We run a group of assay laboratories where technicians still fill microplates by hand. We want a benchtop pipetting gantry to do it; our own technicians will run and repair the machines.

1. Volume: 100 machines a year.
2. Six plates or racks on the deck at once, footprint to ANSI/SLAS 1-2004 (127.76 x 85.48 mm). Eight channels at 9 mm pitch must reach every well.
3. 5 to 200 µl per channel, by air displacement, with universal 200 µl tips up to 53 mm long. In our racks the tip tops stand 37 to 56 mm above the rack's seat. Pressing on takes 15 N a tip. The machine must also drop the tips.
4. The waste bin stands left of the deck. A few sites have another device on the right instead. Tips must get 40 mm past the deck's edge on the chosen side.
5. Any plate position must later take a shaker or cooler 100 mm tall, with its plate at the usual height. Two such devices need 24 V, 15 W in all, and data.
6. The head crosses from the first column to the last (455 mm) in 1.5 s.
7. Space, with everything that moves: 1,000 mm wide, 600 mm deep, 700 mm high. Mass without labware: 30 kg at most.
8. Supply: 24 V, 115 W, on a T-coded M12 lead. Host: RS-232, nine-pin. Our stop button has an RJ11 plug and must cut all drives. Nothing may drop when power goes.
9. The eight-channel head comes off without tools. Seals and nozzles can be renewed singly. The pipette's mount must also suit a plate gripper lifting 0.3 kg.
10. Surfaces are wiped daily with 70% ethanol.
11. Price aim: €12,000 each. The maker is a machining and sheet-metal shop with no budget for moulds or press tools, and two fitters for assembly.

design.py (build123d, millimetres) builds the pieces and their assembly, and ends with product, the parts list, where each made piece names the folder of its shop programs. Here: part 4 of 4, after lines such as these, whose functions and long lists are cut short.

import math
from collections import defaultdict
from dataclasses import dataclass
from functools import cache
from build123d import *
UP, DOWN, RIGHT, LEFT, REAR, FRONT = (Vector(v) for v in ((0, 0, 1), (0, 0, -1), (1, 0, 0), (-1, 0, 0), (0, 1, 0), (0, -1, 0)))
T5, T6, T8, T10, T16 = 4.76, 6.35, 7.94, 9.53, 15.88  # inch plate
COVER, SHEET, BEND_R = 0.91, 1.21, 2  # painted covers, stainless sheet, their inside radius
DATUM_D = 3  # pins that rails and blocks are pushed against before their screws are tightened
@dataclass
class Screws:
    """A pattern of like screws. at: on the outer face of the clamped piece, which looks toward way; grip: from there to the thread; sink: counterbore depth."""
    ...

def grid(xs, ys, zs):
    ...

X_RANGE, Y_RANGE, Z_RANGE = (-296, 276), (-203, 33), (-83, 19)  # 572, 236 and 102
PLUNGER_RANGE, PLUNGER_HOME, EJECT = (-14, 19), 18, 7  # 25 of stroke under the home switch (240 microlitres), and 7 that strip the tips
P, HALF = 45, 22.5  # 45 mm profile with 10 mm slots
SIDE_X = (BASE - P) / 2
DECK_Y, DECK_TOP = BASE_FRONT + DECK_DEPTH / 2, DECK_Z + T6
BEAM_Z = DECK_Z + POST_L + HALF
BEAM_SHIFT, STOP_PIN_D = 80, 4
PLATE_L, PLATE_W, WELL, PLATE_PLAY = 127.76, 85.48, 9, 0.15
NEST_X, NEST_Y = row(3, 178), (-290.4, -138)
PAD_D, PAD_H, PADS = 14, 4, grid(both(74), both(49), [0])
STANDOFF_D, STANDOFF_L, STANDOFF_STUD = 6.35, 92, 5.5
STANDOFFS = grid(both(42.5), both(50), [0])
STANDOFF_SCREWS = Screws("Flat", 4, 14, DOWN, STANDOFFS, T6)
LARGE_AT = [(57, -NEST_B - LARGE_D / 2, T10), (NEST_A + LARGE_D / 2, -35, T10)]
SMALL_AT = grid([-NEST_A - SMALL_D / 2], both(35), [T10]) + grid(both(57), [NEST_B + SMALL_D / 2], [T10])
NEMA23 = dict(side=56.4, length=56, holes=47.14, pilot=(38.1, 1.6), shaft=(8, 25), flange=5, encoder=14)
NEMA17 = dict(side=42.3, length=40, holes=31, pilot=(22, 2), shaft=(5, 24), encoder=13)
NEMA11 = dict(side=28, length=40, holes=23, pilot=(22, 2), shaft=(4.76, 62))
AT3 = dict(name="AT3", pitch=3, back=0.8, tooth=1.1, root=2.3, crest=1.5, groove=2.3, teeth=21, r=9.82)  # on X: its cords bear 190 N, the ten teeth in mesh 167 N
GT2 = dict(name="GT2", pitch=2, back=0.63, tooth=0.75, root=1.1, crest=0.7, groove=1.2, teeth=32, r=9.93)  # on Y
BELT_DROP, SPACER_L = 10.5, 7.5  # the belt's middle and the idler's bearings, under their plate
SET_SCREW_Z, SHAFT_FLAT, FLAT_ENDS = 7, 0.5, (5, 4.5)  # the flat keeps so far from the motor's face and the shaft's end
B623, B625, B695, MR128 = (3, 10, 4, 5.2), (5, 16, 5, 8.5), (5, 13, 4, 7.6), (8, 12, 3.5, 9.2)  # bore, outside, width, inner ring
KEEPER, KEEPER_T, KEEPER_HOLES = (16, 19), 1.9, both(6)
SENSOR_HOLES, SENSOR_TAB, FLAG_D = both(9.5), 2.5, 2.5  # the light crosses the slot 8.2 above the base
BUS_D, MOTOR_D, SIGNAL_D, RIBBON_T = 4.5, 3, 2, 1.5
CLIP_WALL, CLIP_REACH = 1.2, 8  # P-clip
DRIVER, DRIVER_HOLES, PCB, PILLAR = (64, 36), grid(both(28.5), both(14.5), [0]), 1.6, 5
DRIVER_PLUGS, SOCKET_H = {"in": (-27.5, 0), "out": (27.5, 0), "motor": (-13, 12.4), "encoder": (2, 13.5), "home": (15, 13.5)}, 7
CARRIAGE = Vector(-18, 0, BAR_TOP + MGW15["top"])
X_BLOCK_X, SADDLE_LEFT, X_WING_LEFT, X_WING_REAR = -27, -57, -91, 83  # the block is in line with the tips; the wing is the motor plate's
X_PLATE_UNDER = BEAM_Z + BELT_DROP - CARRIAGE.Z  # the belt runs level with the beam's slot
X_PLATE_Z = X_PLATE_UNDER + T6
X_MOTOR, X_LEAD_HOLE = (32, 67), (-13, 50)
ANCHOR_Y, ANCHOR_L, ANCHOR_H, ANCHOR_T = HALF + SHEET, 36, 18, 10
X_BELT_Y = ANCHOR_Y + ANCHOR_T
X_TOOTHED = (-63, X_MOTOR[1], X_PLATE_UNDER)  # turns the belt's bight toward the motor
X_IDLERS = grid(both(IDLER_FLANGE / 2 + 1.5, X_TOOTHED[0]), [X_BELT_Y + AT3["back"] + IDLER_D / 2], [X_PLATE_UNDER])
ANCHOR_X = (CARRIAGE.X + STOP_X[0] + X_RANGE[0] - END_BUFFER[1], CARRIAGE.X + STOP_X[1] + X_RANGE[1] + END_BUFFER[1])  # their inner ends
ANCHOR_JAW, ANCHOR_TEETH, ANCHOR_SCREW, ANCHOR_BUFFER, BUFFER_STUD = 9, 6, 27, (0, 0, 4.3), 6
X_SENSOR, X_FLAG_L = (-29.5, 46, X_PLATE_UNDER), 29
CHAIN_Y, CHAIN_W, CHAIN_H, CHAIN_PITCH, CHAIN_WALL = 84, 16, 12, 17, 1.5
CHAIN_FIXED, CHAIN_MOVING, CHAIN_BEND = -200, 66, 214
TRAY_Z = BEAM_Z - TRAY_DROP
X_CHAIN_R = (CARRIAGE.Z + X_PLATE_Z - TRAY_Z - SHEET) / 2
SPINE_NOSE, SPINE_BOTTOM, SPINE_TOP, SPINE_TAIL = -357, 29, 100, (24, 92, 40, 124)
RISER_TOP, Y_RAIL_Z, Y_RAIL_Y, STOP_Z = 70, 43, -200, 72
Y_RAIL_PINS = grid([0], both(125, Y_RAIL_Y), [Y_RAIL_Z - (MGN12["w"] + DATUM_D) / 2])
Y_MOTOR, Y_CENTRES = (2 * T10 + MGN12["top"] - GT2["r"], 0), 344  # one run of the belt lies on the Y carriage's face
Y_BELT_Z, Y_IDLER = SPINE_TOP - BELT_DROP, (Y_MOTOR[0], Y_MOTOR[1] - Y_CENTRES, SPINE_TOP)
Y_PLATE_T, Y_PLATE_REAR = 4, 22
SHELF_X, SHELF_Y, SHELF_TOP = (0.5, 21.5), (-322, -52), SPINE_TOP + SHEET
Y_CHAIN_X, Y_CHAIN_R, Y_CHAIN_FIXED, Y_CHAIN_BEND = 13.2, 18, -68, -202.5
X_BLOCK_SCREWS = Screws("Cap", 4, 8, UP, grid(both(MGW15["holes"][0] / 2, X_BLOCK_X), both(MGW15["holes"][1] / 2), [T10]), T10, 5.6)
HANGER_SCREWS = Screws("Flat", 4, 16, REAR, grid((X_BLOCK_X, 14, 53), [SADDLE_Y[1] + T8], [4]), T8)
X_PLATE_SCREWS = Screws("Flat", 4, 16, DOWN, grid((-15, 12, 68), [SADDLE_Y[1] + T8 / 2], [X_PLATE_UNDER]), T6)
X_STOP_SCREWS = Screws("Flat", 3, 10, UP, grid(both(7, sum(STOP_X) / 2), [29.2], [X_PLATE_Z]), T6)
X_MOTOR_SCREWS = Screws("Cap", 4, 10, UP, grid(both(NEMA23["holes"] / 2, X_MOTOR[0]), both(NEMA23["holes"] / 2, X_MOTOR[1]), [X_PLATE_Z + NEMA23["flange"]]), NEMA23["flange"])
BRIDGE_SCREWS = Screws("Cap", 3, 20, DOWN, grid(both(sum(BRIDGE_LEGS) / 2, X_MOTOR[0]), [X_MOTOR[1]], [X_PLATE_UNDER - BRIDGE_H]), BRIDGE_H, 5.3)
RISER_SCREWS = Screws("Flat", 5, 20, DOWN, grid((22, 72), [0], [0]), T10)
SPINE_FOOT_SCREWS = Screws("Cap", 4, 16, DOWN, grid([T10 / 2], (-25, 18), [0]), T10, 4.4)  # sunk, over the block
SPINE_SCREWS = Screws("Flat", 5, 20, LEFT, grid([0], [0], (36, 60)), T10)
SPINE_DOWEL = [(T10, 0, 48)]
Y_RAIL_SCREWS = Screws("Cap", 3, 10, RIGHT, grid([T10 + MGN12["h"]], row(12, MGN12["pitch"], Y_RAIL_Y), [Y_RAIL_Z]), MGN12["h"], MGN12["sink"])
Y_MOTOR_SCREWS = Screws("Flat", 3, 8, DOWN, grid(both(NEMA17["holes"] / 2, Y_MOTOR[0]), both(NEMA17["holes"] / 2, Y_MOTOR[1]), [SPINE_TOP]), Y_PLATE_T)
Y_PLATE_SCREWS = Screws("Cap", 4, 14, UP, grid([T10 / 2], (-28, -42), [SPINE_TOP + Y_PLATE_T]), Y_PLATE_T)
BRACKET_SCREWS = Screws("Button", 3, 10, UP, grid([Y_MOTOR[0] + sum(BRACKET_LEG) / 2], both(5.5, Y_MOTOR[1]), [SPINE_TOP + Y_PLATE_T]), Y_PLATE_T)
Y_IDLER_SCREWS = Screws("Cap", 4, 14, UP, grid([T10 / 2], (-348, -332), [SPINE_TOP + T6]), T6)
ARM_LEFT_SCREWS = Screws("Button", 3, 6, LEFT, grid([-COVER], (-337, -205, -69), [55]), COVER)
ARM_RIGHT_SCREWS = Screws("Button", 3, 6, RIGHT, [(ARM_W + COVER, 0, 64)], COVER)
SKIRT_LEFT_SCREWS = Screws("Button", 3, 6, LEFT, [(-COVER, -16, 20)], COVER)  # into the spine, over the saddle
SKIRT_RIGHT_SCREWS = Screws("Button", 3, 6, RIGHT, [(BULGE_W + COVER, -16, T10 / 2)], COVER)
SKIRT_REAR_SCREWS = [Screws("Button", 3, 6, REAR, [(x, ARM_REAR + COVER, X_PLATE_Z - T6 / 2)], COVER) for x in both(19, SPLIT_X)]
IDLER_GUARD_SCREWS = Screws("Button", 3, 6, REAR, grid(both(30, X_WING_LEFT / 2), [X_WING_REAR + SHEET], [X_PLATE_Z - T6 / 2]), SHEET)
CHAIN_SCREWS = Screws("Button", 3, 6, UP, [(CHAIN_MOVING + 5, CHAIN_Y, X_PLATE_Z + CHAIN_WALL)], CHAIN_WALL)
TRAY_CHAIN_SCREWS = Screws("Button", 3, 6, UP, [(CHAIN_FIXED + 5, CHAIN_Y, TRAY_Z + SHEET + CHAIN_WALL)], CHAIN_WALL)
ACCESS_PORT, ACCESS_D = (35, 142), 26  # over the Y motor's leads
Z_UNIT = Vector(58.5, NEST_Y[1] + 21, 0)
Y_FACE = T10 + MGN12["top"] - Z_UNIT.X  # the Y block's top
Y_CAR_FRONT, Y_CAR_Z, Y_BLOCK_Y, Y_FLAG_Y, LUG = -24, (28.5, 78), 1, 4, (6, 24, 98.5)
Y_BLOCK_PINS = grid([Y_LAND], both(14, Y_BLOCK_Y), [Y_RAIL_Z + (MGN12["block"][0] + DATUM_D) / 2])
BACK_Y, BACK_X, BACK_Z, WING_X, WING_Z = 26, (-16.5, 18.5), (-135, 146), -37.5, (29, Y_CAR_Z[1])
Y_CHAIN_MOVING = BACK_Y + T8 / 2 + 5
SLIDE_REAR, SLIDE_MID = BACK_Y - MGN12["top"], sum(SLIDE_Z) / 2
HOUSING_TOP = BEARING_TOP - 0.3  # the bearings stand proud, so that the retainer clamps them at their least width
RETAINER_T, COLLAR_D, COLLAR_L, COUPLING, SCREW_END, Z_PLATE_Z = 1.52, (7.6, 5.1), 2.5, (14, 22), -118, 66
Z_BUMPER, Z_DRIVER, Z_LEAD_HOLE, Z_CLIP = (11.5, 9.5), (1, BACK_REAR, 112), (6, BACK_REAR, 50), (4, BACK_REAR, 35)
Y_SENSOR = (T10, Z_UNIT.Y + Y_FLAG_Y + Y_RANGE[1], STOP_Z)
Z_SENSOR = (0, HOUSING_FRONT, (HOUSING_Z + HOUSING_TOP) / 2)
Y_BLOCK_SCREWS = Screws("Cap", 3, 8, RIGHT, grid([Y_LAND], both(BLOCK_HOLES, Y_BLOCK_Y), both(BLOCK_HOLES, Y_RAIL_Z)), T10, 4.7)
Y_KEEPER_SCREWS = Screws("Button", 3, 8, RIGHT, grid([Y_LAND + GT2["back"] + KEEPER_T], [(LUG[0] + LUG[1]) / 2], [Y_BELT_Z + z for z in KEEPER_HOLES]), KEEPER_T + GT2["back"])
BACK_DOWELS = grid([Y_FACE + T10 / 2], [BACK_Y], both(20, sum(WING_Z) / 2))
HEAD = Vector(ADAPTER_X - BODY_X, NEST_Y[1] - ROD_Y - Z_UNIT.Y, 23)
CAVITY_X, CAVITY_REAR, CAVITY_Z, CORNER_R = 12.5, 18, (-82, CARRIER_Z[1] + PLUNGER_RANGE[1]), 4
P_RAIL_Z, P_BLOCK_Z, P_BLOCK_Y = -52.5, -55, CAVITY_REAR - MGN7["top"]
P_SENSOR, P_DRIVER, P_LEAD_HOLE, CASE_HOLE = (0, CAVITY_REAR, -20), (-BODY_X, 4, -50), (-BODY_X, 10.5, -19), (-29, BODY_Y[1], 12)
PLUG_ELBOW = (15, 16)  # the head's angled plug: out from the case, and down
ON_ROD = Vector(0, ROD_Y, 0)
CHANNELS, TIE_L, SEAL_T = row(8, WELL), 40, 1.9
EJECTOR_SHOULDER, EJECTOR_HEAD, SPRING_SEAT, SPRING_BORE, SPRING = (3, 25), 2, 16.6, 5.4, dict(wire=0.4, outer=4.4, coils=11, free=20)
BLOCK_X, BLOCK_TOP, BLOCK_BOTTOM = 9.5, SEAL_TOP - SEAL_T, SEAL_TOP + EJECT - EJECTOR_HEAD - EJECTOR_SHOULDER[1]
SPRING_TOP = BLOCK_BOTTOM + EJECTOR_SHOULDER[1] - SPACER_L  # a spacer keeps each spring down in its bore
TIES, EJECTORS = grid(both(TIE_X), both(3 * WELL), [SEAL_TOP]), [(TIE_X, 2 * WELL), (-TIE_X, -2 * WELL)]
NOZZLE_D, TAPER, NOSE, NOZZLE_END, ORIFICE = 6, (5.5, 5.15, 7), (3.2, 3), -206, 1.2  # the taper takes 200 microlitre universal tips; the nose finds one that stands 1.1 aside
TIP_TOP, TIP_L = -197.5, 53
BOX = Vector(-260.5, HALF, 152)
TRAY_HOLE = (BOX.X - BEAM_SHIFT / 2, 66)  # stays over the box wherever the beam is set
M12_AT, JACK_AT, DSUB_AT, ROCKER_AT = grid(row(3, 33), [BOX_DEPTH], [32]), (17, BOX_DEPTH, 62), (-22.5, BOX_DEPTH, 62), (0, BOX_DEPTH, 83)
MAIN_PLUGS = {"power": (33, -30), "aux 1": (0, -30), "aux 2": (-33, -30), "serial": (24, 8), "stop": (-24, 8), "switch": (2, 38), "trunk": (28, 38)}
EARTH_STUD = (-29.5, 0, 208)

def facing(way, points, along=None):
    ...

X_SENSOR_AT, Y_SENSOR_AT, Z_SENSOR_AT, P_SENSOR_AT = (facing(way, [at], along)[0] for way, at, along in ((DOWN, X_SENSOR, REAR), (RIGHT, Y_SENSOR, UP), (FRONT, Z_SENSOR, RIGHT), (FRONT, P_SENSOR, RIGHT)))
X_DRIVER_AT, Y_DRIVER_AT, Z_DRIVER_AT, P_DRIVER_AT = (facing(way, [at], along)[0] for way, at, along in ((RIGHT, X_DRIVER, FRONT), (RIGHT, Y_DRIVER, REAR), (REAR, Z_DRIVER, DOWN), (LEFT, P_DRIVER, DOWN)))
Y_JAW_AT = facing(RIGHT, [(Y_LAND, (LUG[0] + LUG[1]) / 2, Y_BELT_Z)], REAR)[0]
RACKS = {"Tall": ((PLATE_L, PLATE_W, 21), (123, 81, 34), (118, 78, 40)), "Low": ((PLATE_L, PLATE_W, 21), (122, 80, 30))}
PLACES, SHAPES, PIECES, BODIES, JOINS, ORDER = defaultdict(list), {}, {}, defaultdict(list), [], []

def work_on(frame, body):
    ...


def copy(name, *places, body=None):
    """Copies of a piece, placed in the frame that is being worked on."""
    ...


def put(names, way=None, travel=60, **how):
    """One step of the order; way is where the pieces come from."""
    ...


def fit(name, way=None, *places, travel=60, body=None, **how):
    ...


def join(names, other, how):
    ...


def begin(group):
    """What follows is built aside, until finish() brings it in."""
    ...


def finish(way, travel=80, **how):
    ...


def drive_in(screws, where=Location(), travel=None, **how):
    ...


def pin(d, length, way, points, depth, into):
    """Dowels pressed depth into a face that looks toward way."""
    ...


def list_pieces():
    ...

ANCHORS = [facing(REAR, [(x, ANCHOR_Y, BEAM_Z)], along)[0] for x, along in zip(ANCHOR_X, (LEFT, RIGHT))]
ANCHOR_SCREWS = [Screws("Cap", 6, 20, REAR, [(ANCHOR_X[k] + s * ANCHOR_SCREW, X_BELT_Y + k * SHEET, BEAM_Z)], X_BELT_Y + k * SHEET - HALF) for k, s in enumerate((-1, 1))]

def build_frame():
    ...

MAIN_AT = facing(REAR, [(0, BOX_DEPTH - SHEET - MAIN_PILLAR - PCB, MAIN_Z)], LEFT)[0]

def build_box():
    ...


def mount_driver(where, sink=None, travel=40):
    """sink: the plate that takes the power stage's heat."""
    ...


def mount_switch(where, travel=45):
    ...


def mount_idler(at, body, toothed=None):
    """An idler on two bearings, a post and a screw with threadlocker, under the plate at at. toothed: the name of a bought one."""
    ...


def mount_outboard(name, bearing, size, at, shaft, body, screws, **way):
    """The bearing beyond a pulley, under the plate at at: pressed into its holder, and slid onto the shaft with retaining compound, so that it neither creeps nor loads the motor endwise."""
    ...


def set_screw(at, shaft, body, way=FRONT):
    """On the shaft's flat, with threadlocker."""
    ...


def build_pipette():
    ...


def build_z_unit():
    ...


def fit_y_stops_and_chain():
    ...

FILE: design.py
def build_carriage():
    frame = Pos(CARRIAGE)
    work_on(frame, "X carriage")
    begin("carriage")
    fit("Saddle")
    fit("Hanger", REAR)
    drive_in(HANGER_SCREWS)
    begin("X motor plate")
    plate = fit("X motor plate")[0]
    fit("X stop", DOWN)
    drive_in(X_STOP_SCREWS)
    finish(DOWN)
    drive_in(X_PLATE_SCREWS)
    join(fit("Cable bush", UP, (*X_LEAD_HOLE, X_PLATE_Z)), plate, "press")
    face = (*X_MOTOR, X_PLATE_Z)
    put(copy("X stator", face) + copy("X rotor", Pos(face) * Rot(0, 0, 180), body="X rotor"), UP)
    drive_in(X_MOTOR_SCREWS, travel=80)
    belt = Vector(*X_MOTOR, X_PLATE_UNDER - BELT_DROP)
    fit("X pulley", DOWN, Pos(belt) * Rot(0, 0, 180), body="X rotor")
    set_screw(belt + UP * SET_SCREW_Z, NEMA23["shaft"][0], "X rotor", REAR)
    mount_outboard("X bearing bridge", "MR128", MR128, (*X_MOTOR, X_PLATE_UNDER), "X rotor-1", "X rotor", BRIDGE_SCREWS, way=DOWN)
    for k, at in enumerate(X_IDLERS):
        mount_idler(at, f"X idler {k + 1}")
    mount_idler(X_TOOTHED, "X idler 3", "X toothed idler")
    mount_switch(X_SENSOR_AT)
    fit("Riser", UP)
    drive_in(RISER_SCREWS)
    begin("arm")
    spine = fit("Spine")[0]
    pin(4, 16, RIGHT, SPINE_DOWEL, 9, spine)
    pin(DATUM_D, 12, LEFT, Y_RAIL_PINS, 12, spine)
    rail = facing(RIGHT, [(T10, Y_RAIL_Y, Y_RAIL_Z)], REAR)[0]
    fit("Y rail", RIGHT, rail)
    drive_in(Y_RAIL_SCREWS)
    fit("Y block", FRONT, rail * Pos(Z_UNIT.Y + Y_BLOCK_Y - Y_RAIL_Y, 0, 0), travel=280, body="Y carriage")
    mount_switch(Y_SENSOR_AT)
    mount_driver(X_DRIVER_AT, spine)
    mount_driver(Y_DRIVER_AT, spine)
    finish(LEFT)
    drive_in(SPINE_SCREWS)
    drive_in(SPINE_FOOT_SCREWS)
    finish(None, path=[[0, 0, 15], [0, 12, 0], [0, 0, 120]])  # hooked in behind the rail
    drive_in(X_BLOCK_SCREWS, travel=130)
    fit("X belt loop", None, belt, in_place="threaded")
    work_on(Location(), "beam")
    for where in ANCHORS:
        fit("Belt anchor", UP, where)
        fit("End buffer", Plane(where).x_dir * -1, where * facing(LEFT, [ANCHOR_BUFFER])[0], travel=20)
    open_belt = fit("X belt", None, (sum(ANCHOR_X) / 2, X_BELT_Y, BEAM_Z), in_place="threaded")[0]
    for where in ANCHORS:
        join(fit("Belt keeper", UP, where * Pos(ANCHOR_JAW, 0, ANCHOR_T + AT3["back"]), travel=35), open_belt, "clamp")
        drive_in(Screws("Button", 3, 8, UP, grid([ANCHOR_JAW], KEEPER_HOLES, [ANCHOR_T + AT3["back"] + KEEPER_T]), KEEPER_T + AT3["back"]), where, travel=35)
    fit("Home flag", UP, (ANCHOR_X[1] + ANCHOR_SCREW, X_BELT_Y, BEAM_Z))
    for screws in ANCHOR_SCREWS[::-1]:  # the left anchor, last, pulls the belt to 55 N: over half the drive's peak
        drive_in(screws, travel=100)
    fit("Cable chain", None, (CHAIN_FIXED, CHAIN_Y, TRAY_Z + SHEET), in_place="threaded")  # unrolled into the tray
    drive_in(TRAY_CHAIN_SCREWS)
    work_on(frame, "X carriage")
    drive_in(CHAIN_SCREWS, travel=80)
    begin("Y motor")
    fit("Y motor plate")
    face = (*Y_MOTOR, SPINE_TOP + Y_PLATE_T)
    put(copy("Axis stator", face) + copy("Axis rotor", face, body="Y rotor"), UP)
    drive_in(Y_MOTOR_SCREWS)
    fit("Y pulley", DOWN, (*Y_MOTOR, Y_BELT_Z), body="Y rotor")
    set_screw((*Y_MOTOR, Y_BELT_Z + SET_SCREW_Z), NEMA17["shaft"][0], "Y rotor")
    finish(UP)
    drive_in(Y_PLATE_SCREWS)
    begin("Y idler plate")
    fit("Y idler plate")
    mount_idler(Y_IDLER, "Y idler", "Toothed idler")
    finish(UP)
    drive_in(Y_IDLER_SCREWS)
    work_on(Pos(CARRIAGE + Z_UNIT), "Y carriage")
    begin("Y carriage")
    carriage = fit("Y carriage")[0]
    pin(FLAG_D, 18, LEFT, [(Y_FACE, Y_FLAG_Y, STOP_Z)], 9, carriage)
    pin(DATUM_D, 12, RIGHT, Y_BLOCK_PINS, 12, carriage)
    pin(4, 12, REAR, BACK_DOWELS, 6, carriage)
    finish(RIGHT)
    drive_in(Y_BLOCK_SCREWS)
    work_on(frame, "X carriage")
    fit("Y belt", None, (*Y_MOTOR, Y_BELT_Z), in_place="threaded")  # looped over both wheels from below, and pulled to 23 N by the idler's plate
    mount_outboard("Y bearing bracket", "695", B695, (*Y_MOTOR, SPINE_TOP), "Axis rotor-1", "Y rotor", BRACKET_SCREWS, way=None, path=[[0, 0, -7], [90, 0, 0]])
    work_on(Pos(CARRIAGE + Z_UNIT), "Y carriage")
    fit("Belt keeper", RIGHT, Y_JAW_AT * Pos(0, 0, GT2["back"]))
    drive_in(Y_KEEPER_SCREWS)


def fit_covers():
    work_on(Pos(CARRIAGE), "X carriage")
    fit("Left skirt", LEFT, travel=150)
    fit("Right skirt", RIGHT)
    fit("Idler guard", REAR)
    for screws in (IDLER_GUARD_SCREWS, SKIRT_LEFT_SCREWS, SKIRT_RIGHT_SCREWS, *SKIRT_REAR_SCREWS):
        drive_in(screws)
    begin("arm cover")
    cover = fit("Arm cover")[0]
    join(fit("Arm nose", FRONT, travel=480), cover, "weld")  # TIG butt seams, dressed flush
    join(fit("Hole plug", LEFT, *facing(LEFT, [(-COVER, *ACCESS_PORT)])), cover, "snap")
    finish(UP, 160)
    drive_in(ARM_LEFT_SCREWS)
    drive_in(ARM_RIGHT_SCREWS)


def set_out_nests():
    """The right-hand nests stand turned round."""
    loads = (("Microplate", "PCR plate", "Reservoir"), ("Tall rack", "Low rack", "Deep-well plate"))
    top = PAD_H + T6 + STANDOFF_L
    for y, names in zip(NEST_Y, loads):
        for x, name in zip(NEST_X, names):
            work_on(Pos(x, y, DECK_TOP) * Rot(0, 0, 180 * (x > 0)), "frame")
            begin(f"nest for the {name.lower()}")
            nest = fit("Nest top", None, (0, 0, top))[0]
            for piece, points in (("Large locator", LARGE_AT), ("Small locator", SMALL_AT)):
                join(fit(piece, UP, *[Vector(p) + UP * top for p in points], travel=20), nest, "press")
            fit("Standoff", DOWN, *[Vector(p) + UP * (PAD_H + T6) for p in STANDOFFS], travel=20)
            fit("Nest foot", DOWN, (0, 0, PAD_H), travel=20)
            drive_in(STANDOFF_SCREWS, Pos(0, 0, PAD_H))
            pads = fit("Nest pad", DOWN, *PADS, travel=20)
            finish(UP, 130)
            join(pads, "Deck-1", "rests")
            join(fit(name, UP, (0, 0, top + T10), travel=30), nest, "rests")
            if name.endswith("rack"):
                kind = name.split()[0]
                join(fit(kind + " tips", UP, (0, 0, top + T10 + RACKS[kind][-1][2]), travel=45), name + "-1", "rests")


def fit_tips():
    """The tapers hold them by friction."""
    work_on(Pos(CARRIAGE + Z_UNIT + HEAD + ON_ROD), "Z slide")
    for k, name in enumerate(fit("Tip", DOWN, *grid([0], CHANNELS, [TIP_TOP]), travel=15)):
        join([name], f"Cylinder-{k + 1}", "press")


# ================================================================ cables
ON_BEAM, ON_BOX = ("beam", Vector()), ("frame", BOX)
ON_ARM, ON_UNIT, ON_HEAD = ("X carriage", CARRIAGE), ("Y carriage", CARRIAGE + Z_UNIT), ("Z slide", CARRIAGE + Z_UNIT + HEAD)


def via(on, *stops):
    """Points of a cable on one body, each with its heading."""
    body, origin = on
    return [[body, list(origin + Vector(point)), list(Vector(way).normalized())] for point, way in stops]


def cable(d, *legs, finish="black rubber"):
    return {"d": d, "finish": finish, "through": [stop for leg in legs for stop in leg]}


def socket(driver, name):
    return (driver * Pos(*DRIVER_PLUGS[name], PILLAR + PCB + SOCKET_H)).position


def main_socket(name):
    return (MAIN_AT * Pos(*MAIN_PLUGS[name], PCB + SOCKET_H)).position


def bus_cables():
    """24 V and the RS-485 pair, from driver to driver. Where they roll, in the two chains, they are flat cable 7 wide, bent to ten times its thickness or more."""
    low, high, on_shelf = TRAY_Z + SHEET + CHAIN_H / 2, X_PLATE_Z + CHAIN_H / 2, SHELF_TOP + CHAIN_H / 2
    trunk, jumper, on_arm = main_socket("trunk"), socket(X_DRIVER_AT, "out"), on_shelf + 2 * Y_CHAIN_R
    eye, case = Vector(Z_CLIP) + (-CLIP_REACH, BUS_D / 2 + CLIP_WALL + 0.05, 0), Vector(CASE_HOLE)
    plug = case + REAR * PLUG_ELBOW[0] + DOWN * PLUG_ELBOW[1]
    return [
        cable(RIBBON_T, via(ON_BOX, (trunk, REAR), (trunk + (0, 18, 20), UP)),
              via(ON_BEAM, ((*TRAY_HOLE, TRAY_Z - 35), UP), ((*TRAY_HOLE, TRAY_Z), (1, 0, 2)), ((TRAY_HOLE[0] + 18, TRAY_HOLE[1] + 6, low), (1, 0.6, 0)), ((CHAIN_FIXED, CHAIN_Y, low), RIGHT),
                  ((CHAIN_BEND, CHAIN_Y, low), RIGHT), ((CHAIN_BEND + X_CHAIN_R, CHAIN_Y, low + X_CHAIN_R), UP), ((CHAIN_BEND, CHAIN_Y, low + 2 * X_CHAIN_R), LEFT)),
              via(ON_ARM, ((CHAIN_MOVING + 17, CHAIN_Y, high), LEFT), ((CHAIN_MOVING + 1, CHAIN_Y, high + 17), UP), ((CHAIN_MOVING + 1, CHAIN_Y, 35), UP), (socket(X_DRIVER_AT, "in"), LEFT))),
        cable(BUS_D, via(ON_ARM, (jumper, RIGHT), (jumper + (21, 0, 20.5), UP), (socket(Y_DRIVER_AT, "in"), LEFT))),
        cable(RIBBON_T, via(ON_ARM, (socket(Y_DRIVER_AT, "out"), RIGHT), ((55, 55, 112), FRONT), ((50, -14, 110), FRONT), ((32, -29, 108), LEFT), ((Y_CHAIN_X, -48, on_shelf), FRONT), ((Y_CHAIN_X, Y_CHAIN_FIXED, on_shelf), FRONT),
                            ((Y_CHAIN_X, Y_CHAIN_BEND, on_shelf), FRONT), ((Y_CHAIN_X, Y_CHAIN_BEND - Y_CHAIN_R, on_shelf + Y_CHAIN_R), UP), ((Y_CHAIN_X, Y_CHAIN_BEND, on_arm), REAR)),
              via(ON_UNIT, ((Y_CHAIN_X - Z_UNIT.X, Y_CHAIN_MOVING, on_arm), REAR), ((-28, 55, on_arm), RIGHT), ((-8, 56, 141), RIGHT), (socket(Z_DRIVER_AT, "in"), FRONT)), finish="grey plastic"),
        cable(BUS_D, via(ON_UNIT, (socket(Z_DRIVER_AT, "out"), DOWN), (eye + UP * 6, DOWN), (eye + DOWN * 6, DOWN), ((-7, 40, 0), DOWN)),
              via(ON_HEAD, ((25, 52, -58), LEFT), (plug + DOWN * 12, UP), (plug, UP)), finish="grey rubber"),
        cable(MOTOR_D, via(ON_HEAD, (case + FRONT * 10, FRONT), ((-31, 5, -6), DOWN), (socket(P_DRIVER_AT, "in"), DOWN))),
    ]

def axis_leads():
    """From each motor, encoder and home switch to its driver."""
    x_top, y_top, z_top = X_PLATE_Z + NEMA23["length"], SPINE_TOP + Y_PLATE_T + NEMA17["length"], Z_PLATE_Z + T6 + NEMA17["length"]
    x_side, half = X_MOTOR[0] + NEMA23["side"] / 2, NEMA17["side"] / 2
    return [
        cable(MOTOR_D, via(ON_ARM, ((x_side, 71, x_top - 5), RIGHT), ((x_side + 12, 71, x_top + 10), UP), (socket(X_DRIVER_AT, "motor"), LEFT))),
        cable(SIGNAL_D, via(ON_ARM, ((X_MOTOR[0] + 16, 61, x_top + 6), RIGHT), ((X_MOTOR[0] + 26, 58, x_top + 16), UP), (socket(X_DRIVER_AT, "encoder"), LEFT))),
        cable(SIGNAL_D, via(ON_ARM, (Vector(X_SENSOR) + (3, 4, -6), RIGHT), ((*X_LEAD_HOLE, X_PLATE_Z), UP), ((-4, 48, X_PLATE_Z + 10), RIGHT), ((6, 45, X_PLATE_Z + 21), UP),
                            ((6, 45, x_top - 4), UP), ((17, 42, x_top + 7), RIGHT), ((40, 42, x_top + 16), UP), (socket(X_DRIVER_AT, "home"), LEFT))),
        cable(MOTOR_D, via(ON_ARM, ((32, half, y_top - 5), REAR), ((38, 38, 130), DOWN), (socket(Y_DRIVER_AT, "motor"), LEFT))),
        cable(SIGNAL_D, via(ON_ARM, ((26, 16, y_top + 6), REAR), ((36, 56, 132), DOWN), (socket(Y_DRIVER_AT, "encoder"), LEFT))),
        cable(SIGNAL_D, via(ON_ARM, (Vector(Y_SENSOR) + (2, 3, 5), REAR), ((T10 + 2, -50, 79), REAR), ((T10 + 2, -14, 75), REAR), ((26, 4, 75), (1, 0.6, 0)), ((38, 24, 80), REAR), ((36, 66, 100), UP), (socket(Y_DRIVER_AT, "home"), LEFT))),
        cable(MOTOR_D, via(ON_UNIT, ((-half, 8, z_top - 5), LEFT), ((-half - 10, 22, z_top + 6), REAR), ((-half - 6, 44, 122), (1, 1.5, 0.5)), (socket(Z_DRIVER_AT, "motor"), RIGHT))),
        cable(SIGNAL_D, via(ON_UNIT, ((-16, 4, z_top + 6), LEFT), ((-24, 18, z_top + 6), REAR), ((-24, 38, 110), REAR), (socket(Z_DRIVER_AT, "encoder"), RIGHT))),
        cable(SIGNAL_D, via(ON_UNIT, (Vector(Z_SENSOR) + (5, -2.5, 3), UP), ((11, -4, Z_LEAD_HOLE[2]), REAR), (Vector(Z_LEAD_HOLE) + FRONT * 10, REAR), (Vector(Z_LEAD_HOLE) + REAR * 2, REAR), ((-8, 50, 62), UP), (socket(Z_DRIVER_AT, "home"), UP))),
        cable(MOTOR_D, via(ON_HEAD, ((-NEMA11["side"] / 2, -8, 12), LEFT), ((-31, -9.5, -6), DOWN), (socket(P_DRIVER_AT, "motor"), DOWN))),
        cable(1.5, via(ON_HEAD, (Vector(P_SENSOR) + (-6, -8, 3), LEFT), (Vector(P_LEAD_HOLE) + UP * 3, LEFT), ((-26, 11, -15), LEFT), ((-35, 13, -26), DOWN), (socket(P_DRIVER_AT, "home"), (0, -1, -0.5)))),
    ]


def panel_leads():
    """From the lid's sockets and switch to the interface board, and the case's bond."""
    ends = zip(("power", "aux 1", "aux 2", "serial", "stop", "switch"), (*M12_AT, DSUB_AT, JACK_AT, ROCKER_AT), (12, 12, 12, 11.2, 22, 16))
    inlet, stud_top = Vector(M12_AT[0]) + FRONT * 12, Vector(EARTH_STUD) + REAR * 5
    return [cable(SIGNAL_D, via(ON_BOX, (Vector(at) + FRONT * depth, FRONT), (main_socket(name), FRONT))) for name, at, depth in ends] + [
        cable(SIGNAL_D, via(ON_BOX, (inlet + LEFT * 3, FRONT), ((-42, 34, 50), UP), ((-40, 30, 120), UP), (stud_top + DOWN * 1.5, UP)), finish="green plastic")]


def copies(name):
    return [where * SHAPES[name] for where in PLACES[name]]


if __name__ == "__main__":
    list_pieces()
    build_frame()
    build_box()
    set_out_nests()
    build_carriage()
    build_z_unit()
    fit_y_stops_and_chain()
    build_pipette()
    fit_covers()
    fit_tips()
    assembly = Compound(children=[
        *copies("Side rail"),  # Side rail
        *copies("Slot nut M6"),  # Slot nut M6
        *copies("Slot nut M4"),  # Slot nut M4
        *copies("Connector"),  # Connector
        *copies("Cap screw M4x16"),  # Cap screw M4x16
        *copies("Foot"),  # Foot
        *copies("End cap"),  # End cap
        *copies("Cross rail"),  # Cross rail
        *copies("Cap screw M8x65"),  # Cap screw M8x65
        *copies("Post"),  # Post
        *copies("Connector barrel"),  # Connector barrel
        *copies("Foot gusset"),  # Foot gusset
        *copies("Cap screw M6x16"),  # Cap screw M6x16
        *copies("Cap screw M8x50"),  # Cap screw M8x50
        *copies("Deck"),  # Deck
        *copies("Dowel 5x26"),  # Dowel 5x26
        *copies("Dowel 5x18"),  # Dowel 5x18
        *copies("Dowel 4x6"),  # Dowel 4x6
        *copies("Flat screw M6x16"),  # Flat screw M6x16
        *copies("Beam"),  # Beam
        *copies("Connector bolt"),  # Connector bolt
        *copies("Dowel 4x16"),  # Dowel 4x16
        *copies("Connector screw"),  # Connector screw
        *copies("Gusset"),  # Gusset
        *copies("Rail bar"),  # Rail bar
        *copies("Flat screw M6x20"),  # Flat screw M6x20
        *copies("X rail"),  # X rail
        *copies("Cap screw M4x12"),  # Cap screw M4x12
        *copies("X block"),  # X block
        *copies("Tray"),  # Tray
        *copies("Clinch nut"),  # Clinch nut
        *copies("Grommet"),  # Grommet
        *copies("Button screw M4x10"),  # Button screw M4x10
        *copies("Box"),  # Box
        *copies("Earth stud"),  # Earth stud
        *copies("Earth nut"),  # Earth nut
        *copies("Box lid"),  # Box lid
        *copies("Power inlet"),  # Power inlet
        *copies("Round socket"),  # Round socket
        *copies("Socket nut"),  # Socket nut
        *copies("Serial socket"),  # Serial socket
        *copies("Jack post"),  # Jack post
        *copies("Rocker switch"),  # Rocker switch
        *copies("Stop jack"),  # Stop jack
        *copies("Lid pillar"),  # Lid pillar
        *copies("Button screw M3x8"),  # Button screw M3x8
        *copies("Interface board"),  # Interface board
        *copies("Button screw M3x6"),  # Button screw M3x6
        *copies("Bridging plug"),  # Bridging plug
        *copies("Nest top"),  # Nest top
        *copies("Large locator"),  # Large locator
        *copies("Small locator"),  # Small locator
        *copies("Standoff"),  # Standoff
        *copies("Nest foot"),  # Nest foot
        *copies("Flat screw M4x14"),  # Flat screw M4x14
        *copies("Nest pad"),  # Nest pad
        *copies("Microplate"),  # Microplate
        *copies("PCR plate"),  # PCR plate
        *copies("Reservoir"),  # Reservoir
        *copies("Tall rack"),  # Tall rack
        *copies("Tall tips"),  # Tall tips
        *copies("Low rack"),  # Low rack
        *copies("Low tips"),  # Low tips
        *copies("Deep-well plate"),  # Deep-well plate
        *copies("Saddle"),  # Saddle
        *copies("Hanger"),  # Hanger
        *copies("Flat screw M4x16"),  # Flat screw M4x16
        *copies("X motor plate"),  # X motor plate
        *copies("X stop"),  # X stop
        *copies("Flat screw M3x10"),  # Flat screw M3x10
        *copies("Cable bush"),  # Cable bush
        *copies("X stator"),  # X stator
        *copies("X rotor"),  # X rotor
        *copies("Cap screw M4x10"),  # Cap screw M4x10
        *copies("X pulley"),  # X pulley
        *copies("Set screw"),  # Set screw
        *copies("X bearing bridge"),  # X bearing bridge
        *copies("Bearing MR128 outer"),  # Bearing MR128 outer
        *copies("Bearing MR128 inner"),  # Bearing MR128 inner
        *copies("Cap screw M3x20"),  # Cap screw M3x20
        *copies("Idler"),  # Idler
        *copies("Bearing 623 outer"),  # Bearing 623 outer
        *copies("Bearing 623 inner"),  # Bearing 623 inner
        *copies("Idler post"),  # Idler post
        *copies("X toothed idler"),  # X toothed idler
        *copies("X toothed idler core"),  # X toothed idler core
        *copies("Home switch"),  # Home switch
        *copies("Riser"),  # Riser
        *copies("Flat screw M5x20"),  # Flat screw M5x20
        *copies("Spine"),  # Spine
        *copies("Dowel 3x12"),  # Dowel 3x12
        *copies("Y rail"),  # Y rail
        *copies("Cap screw M3x10"),  # Cap screw M3x10
        *copies("Y block"),  # Y block
        *copies("Gap pad"),  # Gap pad
        *copies("Board pillar"),  # Board pillar
        *copies("Axis driver"),  # Axis driver
        *copies("Button screw M2.5x5"),  # Button screw M2.5x5
        *copies("Cap screw M4x8"),  # Cap screw M4x8
        *copies("X belt loop"),  # X belt loop
        *copies("Belt anchor"),  # Belt anchor
        *copies("End buffer"),  # End buffer
        *copies("X belt"),  # X belt
        *copies("Belt keeper"),  # Belt keeper
        *copies("Home flag"),  # Home flag
        *copies("Cap screw M6x20"),  # Cap screw M6x20
        *copies("Cable chain"),  # Cable chain
        *copies("Y motor plate"),  # Y motor plate
        *copies("Axis stator"),  # Axis stator
        *copies("Axis rotor"),  # Axis rotor
        *copies("Flat screw M3x8"),  # Flat screw M3x8
        *copies("Y pulley"),  # Y pulley
        *copies("Cap screw M4x14"),  # Cap screw M4x14
        *copies("Y idler plate"),  # Y idler plate
        *copies("Toothed idler"),  # Toothed idler
        *copies("Toothed idler core"),  # Toothed idler core
        *copies("Y carriage"),  # Y carriage
        *copies("Dowel 2.5x18"),  # Dowel 2.5x18
        *copies("Dowel 4x12"),  # Dowel 4x12
        *copies("Cap screw M3x8"),  # Cap screw M3x8
        *copies("Y belt"),  # Y belt
        *copies("Y bearing bracket"),  # Y bearing bracket
        *copies("Bearing 695 outer"),  # Bearing 695 outer
        *copies("Bearing 695 inner"),  # Bearing 695 inner
        *copies("Button screw M3x10"),  # Button screw M3x10
        *copies("Z back plate"),  # Z back plate
        *copies("Dowel 3x10"),  # Dowel 3x10
        *copies("Z rail"),  # Z rail
        *copies("Z block"),  # Z block
        *copies("Z foot"),  # Z foot
        *copies("Bumper"),  # Bumper
        *copies("Z slide"),  # Z slide
        *copies("Dowel 2.5x16"),  # Dowel 2.5x16
        *copies("Lead nut"),  # Lead nut
        *copies("Lead screw"),  # Lead screw
        *copies("Cap screw M3x25"),  # Cap screw M3x25
        *copies("Bearing housing"),  # Bearing housing
        *copies("Bearing 625 outer"),  # Bearing 625 outer
        *copies("Bearing 625 inner"),  # Bearing 625 inner
        *copies("Bearing retainer"),  # Bearing retainer
        *copies("Thrust collar"),  # Thrust collar
        *copies("Lock nut"),  # Lock nut
        *copies("Coupling"),  # Coupling
        *copies("Z motor plate"),  # Z motor plate
        *copies("Flat screw M3x14"),  # Flat screw M3x14
        *copies("Cable clip"),  # Cable clip
        *copies("Z rear cover"),  # Z rear cover
        *copies("Z cover"),  # Z cover
        *copies("Mounting block"),  # Mounting block
        *copies("Cap screw M5x12"),  # Cap screw M5x12
        *copies("Y stop"),  # Y stop
        *copies("Chain shelf"),  # Chain shelf
        *copies("Y cable chain"),  # Y cable chain
        *copies("Pipette body"),  # Pipette body
        *copies("Dowel 4x10"),  # Dowel 4x10
        *copies("Dowel 3x8"),  # Dowel 3x8
        *copies("Plunger rail"),  # Plunger rail
        *copies("Plunger block"),  # Plunger block
        *copies("Cap screw M2x6"),  # Cap screw M2x6
        *copies("Nut carrier"),  # Nut carrier
        *copies("Plunger motor plate"),  # Plunger motor plate
        *copies("Plunger stator"),  # Plunger stator
        *copies("Plunger rotor"),  # Plunger rotor
        *copies("Plunger nut"),  # Plunger nut
        *copies("Cap screw M2.5x8"),  # Cap screw M2.5x8
        *copies("Front plate"),  # Front plate
        *copies("Rear plate"),  # Rear plate
        *copies("Button screw M2.5x6"),  # Button screw M2.5x6
        *copies("Cap screw M2.5x6"),  # Cap screw M2.5x6
        *copies("Driver case"),  # Driver case
        *copies("Insert M2.5"),  # Insert M2.5
        *copies("Head socket"),  # Head socket
        *copies("Head socket nut"),  # Head socket nut
        *copies("Motor cap"),  # Motor cap
        *copies("Cap screw M2.5x12"),  # Cap screw M2.5x12
        *copies("Cylinder block"),  # Cylinder block
        *copies("Dowel 3x50"),  # Dowel 3x50
        *copies("Cylinder"),  # Cylinder
        *copies("Plunger seal"),  # Plunger seal
        *copies("Seal gland"),  # Seal gland
        *copies("Wave spring"),  # Wave spring
        *copies("Seal plate"),  # Seal plate
        *copies("Ejector collar"),  # Ejector collar
        *copies("Insert M2"),  # Insert M2
        *copies("Ejector spring"),  # Ejector spring
        *copies("Spacer"),  # Spacer
        *copies("Ejector bolt"),  # Ejector bolt
        *copies("Tie pillar"),  # Tie pillar
        *copies("Plunger keeper"),  # Plunger keeper
        *copies("Plunger"),  # Plunger
        *copies("Plunger bar"),  # Plunger bar
        *copies("Push rod"),  # Push rod
        *copies("Head yoke"),  # Head yoke
        *copies("Rod bush"),  # Rod bush
        *copies("Sleeve"),  # Sleeve
        *copies("Left sleeve"),  # Left sleeve
        *copies("Head guard"),  # Head guard
        *copies("Head latch"),  # Head latch
        *copies("Cap screw M3x12"),  # Cap screw M3x12
        *copies("Latch thumb screw"),  # Latch thumb screw
        *copies("Rod thumb screw"),  # Rod thumb screw
        *copies("Head adapter"),  # Head adapter
        *copies("Thumb screw M3x10"),  # Thumb screw M3x10
        *copies("Cap screw M3x16"),  # Cap screw M3x16
        *copies("Head plug"),  # Head plug
        *copies("Left skirt"),  # Left skirt
        *copies("Right skirt"),  # Right skirt
        *copies("Idler guard"),  # Idler guard
        *copies("Arm cover"),  # Arm cover
        *copies("Arm nose"),  # Arm nose
        *copies("Hole plug"),  # Hole plug
        *copies("Tip"),  # Tip
    ])

    at_arm, at_unit, at_pipette, at_head = (lambda p, origin=origin: list(origin + Vector(p)) for origin in (CARRIAGE, CARRIAGE + Z_UNIT, CARRIAGE + Z_UNIT + HEAD, CARRIAGE + Z_UNIT + HEAD + ON_ROD))
    X_TURN, Y_TURN = (360 / (belt["teeth"] * belt["pitch"]) for belt in (AT3, GT2))  # degrees of a pulley for each millimetre
    OVER_TROUGH, OVER_WELLS = (x - at_head((0, 0, 0))[0] for x in (NEST_X[2] + 5 * WELL, NEST_X[0] + WELL / 2))  # the trough furthest to the right

    product = {
        "name": "Benchtop pipetting gantry",
        "yearly": 100,
        "pieces": PIECES,
        "bodies": BODIES,
        "joins": JOINS,
        "joints": [
            {"name": "beam", "type": "slide", "on": "frame", "moves": "beam", "at": [SIDE_X, 0, BEAM_Z - HALF], "axis": [1, 0, 0], "range": [0, BEAM_SHIFT], "holds_by": ["Gusset-1", "Beam-1"]},  # set by hand
            {"name": "X", "type": "slide", "on": "beam", "moves": "X carriage", "at": at_arm((X_BLOCK_X, 0, -10)), "axis": [1, 0, 0], "range": X_RANGE},
            {"name": "Y", "type": "slide", "on": "X carriage", "moves": "Y carriage", "at": at_arm((T10 + 6, Z_UNIT.Y + Y_BLOCK_Y, Y_RAIL_Z)), "axis": [0, 1, 0], "range": Y_RANGE},
            {"name": "Z", "type": "slide", "on": "Y carriage", "moves": "Z slide", "at": at_unit((0, BACK_Y - 6, SLIDE_MID)), "axis": [0, 0, 1], "range": Z_RANGE},
            {"name": "plunger", "type": "slide", "on": "Z slide", "moves": "plunger", "at": at_pipette((0, CAVITY_REAR - 3, P_BLOCK_Z)), "axis": [0, 0, 1], "range": PLUNGER_RANGE},
            {"name": "ejector", "type": "slide", "on": "Z slide", "moves": "ejector", "at": at_head((0, 0, BLOCK_BOTTOM)), "axis": [0, 0, 1], "range": [-EJECT, 0]},
            {"name": "X rotor", "type": "hinge", "on": "X carriage", "moves": "X rotor", "at": at_arm((*X_MOTOR, X_PLATE_Z)), "axis": [0, 0, 1]},
            {"name": "Y rotor", "type": "hinge", "on": "X carriage", "moves": "Y rotor", "at": at_arm((*Y_MOTOR, SPINE_TOP)), "axis": [0, 0, 1]},
            {"name": "Z screw", "type": "hinge", "on": "Y carriage", "moves": "Z screw", "at": at_unit((0, 0, HOUSING_TOP)), "axis": [0, 0, 1]},
            {"name": "plunger screw", "type": "hinge", "on": "Z slide", "moves": "plunger screw", "at": at_pipette((0, 0, 0)), "axis": [0, 0, 1]},
            *[{"name": name, "type": "hinge", "on": "X carriage", "moves": name, "at": at_arm(Vector(at) + DOWN * BELT_DROP), "axis": [0, 0, 1]} for name, at in zip(("X idler 1", "X idler 2", "X idler 3", "Y idler"), (*X_IDLERS, X_TOOTHED, Y_IDLER))],
        ],
        "stops": [
            {"joint": "beam", "at": 0, "between": ["Dowel 4x16-1", "Connector bolt-2"]}, {"joint": "beam", "at": BEAM_SHIFT, "between": ["Dowel 4x16-2", "Connector bolt-1"]},
            {"joint": "X", "at": X_RANGE[0], "between": ["X stop-1", "End buffer-1"]}, {"joint": "X", "at": X_RANGE[1], "between": ["X stop-1", "End buffer-2"]},
            {"joint": "Y", "at": Y_RANGE[0], "between": ["Y carriage-1", "End buffer-3"]}, {"joint": "Y", "at": Y_RANGE[1], "between": ["Z back plate-1", "End buffer-4"]},
            {"joint": "Z", "at": Z_RANGE[0], "between": ["Z slide-1", "Bumper-1"]}, {"joint": "Z", "at": Z_RANGE[1], "between": ["Z slide-1", "Bumper-2"]},
            {"joint": "plunger", "at": PLUNGER_RANGE[0], "between": ["Plunger keeper-1", "Seal plate-1"]}, {"joint": "plunger", "at": PLUNGER_RANGE[1], "between": ["Nut carrier-1", "Pipette body-1"]},
            {"joint": "ejector", "at": 0, "between": ["Ejector collar-1", "Cylinder block-1"]},
        ],
        # The X pulley takes 63 of belt a turn and the Y pulley 64. The X belt is open and fast to the beam, and the Y carriage is clamped to one run of its belt;
        "couples": [
            {"follows": "X rotor", "drive": "X", "ratio": X_TURN, "between": ["X pulley-1", "X belt-1"], "belt": "X belt loop-1"},
            *[{"follows": f"X idler {k}", "drive": "X", "between": [f"Idler-{k}", "X belt-1"], "friction": True} for k in (1, 2)],
            {"follows": "X idler 3", "drive": "X rotor", "between": ["X toothed idler-1", "X pulley-1"], "belt": "X belt loop-1"},
            {"follows": "Y rotor", "drive": "Y", "ratio": Y_TURN, "between": ["Y pulley-1", "Y carriage-1"], "belt": "Y belt-1"},
            {"follows": "Y idler", "drive": "Y rotor", "between": ["Toothed idler-1", "Y pulley-1"], "belt": "Y belt-1"},
            {"follows": "Z screw", "drive": "Z", "ratio": -360 / 2, "between": ["Lead screw-1", "Lead nut-1"], "unit": True},
            {"follows": "plunger screw", "drive": "plunger", "ratio": -360 / 1, "between": ["Plunger rotor-1", "Plunger nut-1"], "unit": True},
        ],
        "followers": [{"joint": "ejector", "between": ["Ejector bolt-1", "Plunger keeper-1"], "toward": 1}],
        "springs": [{"copy": f"Ejector spring-{k + 1}", "from": ["Z slide", at_head((*e, BLOCK_TOP - SPRING_SEAT))], "to": ["ejector", at_head((*e, SPRING_TOP))]} for k, e in enumerate(EJECTORS)],
        "slings": [["Cable chain-1", "beam", "X carriage"], ["Y cable chain-1", "X carriage", "Y carriage"]],  # chains that roll in the tray and on the shelf and never come taut
        # Forces are the motors' running and holding torque through the pulleys' pitch radii of 10.03 and 10.19 mm, or through the screws at 30% efficiency.
        # Asked of them: X 30 N and Y 10 N at 2 m/s2, Z 120 N to press on eight tips, the plunger 56 N to strip them (33 for a pair, 18 for the seals, 5 for the springs).
        # The plunger nut's 25 N of preload exceed the seals' drag, so its thread keeps to one flank over the whole metering stroke.
        "drives": [
            {"joint": "X", "by": ["X stator-1", "X rotor-1"], "rated": 53, "peak": 106, "speed": 400},
            {"joint": "Y", "by": ["Axis stator-1", "Axis rotor-1"], "rated": 25, "peak": 44, "speed": 250},
            {"joint": "Z", "by": ["Axis stator-2", "Axis rotor-2"], "rated": 200, "peak": 400, "speed": 50},
            {"joint": "plunger", "by": ["Plunger stator-1", "Plunger rotor-1"], "rated": 80, "peak": 140, "speed": 15},
        ],
        "tools": [{"on": "Cylinder block-1", "at": at_head((0, 0, NOZZLE_END)), "payload_kg": 0.3}],  # a full plate, for the optional gripper; eight full tips weigh 4 g
        # Rails: 24 V, 4.8 A from the supply brick through the M12 inlet, a 5 A fuse and the rocker switch; 5 V from a converter on each board.
        # Stop: a loop through a 0.1 A fuse and the RJ11 jack, closed by a stop button or by the bridging plug, holds a relay and a transistor in series.
        #   A pressed button, an empty jack or a broken lead opens both and cuts the 24 V of all four drivers; the controller reads the voltage behind each.
        #   No axis needs a brake: both screws lock themselves.
        # Bus: 24 V, which that transistor ramps up and limits to 3.2 A (2.9 A warm), 0 V and an RS-485 pair run from the interface board through the X chain to the X driver, by a jumper
        #   to the Y driver, through the Y chain to the Z driver and by the grey loop and its M8 plug to the plunger's driver; 2.6 A at most, in 0.34 mm2 cores and 3 A plugs.
        #   On a short the limit folds back to 1.2 A, and a timer turns the transistor off within 0.1 s without the controller.
        #   A suppressor on each board clamps what the motors feed back; X generates 20 V at full speed.
        # Each driver gives up to 1.8 A rms a phase: X, Y and Z motors take 1.5 A, the plunger's 0.67 A, and half of that at rest. It reads its motor's encoder (X, Y, Z) and its home switch.
        #   The 2.4 W of the X, Y and Z power stages pass through vias and a gap pad, 12 K/W in all, into the spine or the Z back plate. A motor's plug fits no other socket.
        # The host's RS-232 ends at the DE-9 socket. The two M12 sockets carry the bus to powered nests; their 24 V branches off behind the relay and ahead of the transistor,
        #   through a 1 A fuse and a blocking diode, so that drives, nests and logic together take 3.8 A at most
        "cables": bus_cables() + axis_leads() + panel_leads(),
        "order": ORDER,
        "show": [
            {"move": {"X": OVER_TROUGH, "Y": NEST_Y[0] - NEST_Y[1], "Z": 10, "plunger": -5}, "seconds": 1.2},
            {"move": {"Z": -50}, "seconds": 0.6},
            {"move": {"plunger": 16}, "seconds": 0.6},  # 200 microlitres
            {"move": {"Z": 10}, "seconds": 0.6},
            {"move": {"X": OVER_WELLS}, "seconds": 1.4},
            {"move": {"Z": -55}, "seconds": 0.6},
            {"move": {"plunger": -EJECT}, "seconds": 0.6},  # and 20 more of air, to blow them out
            {"move": {"Z": 10}, "seconds": 0.6},
            {"move": {"X": 0, "Y": 0, "Z": 0, "plunger": 0}, "seconds": 1},
        ],
        "spec": {"grams": 27900, "volts": 24, "watts": 115,
                 "loads": [{"on": "Cylinder block-1", "newtons": 120, "way": [0, 0, 1]}, {"on": "Nest top-5", "newtons": 120, "way": [0, 0, -1]}]},  # eight tips pressed on at 15 N each
    }
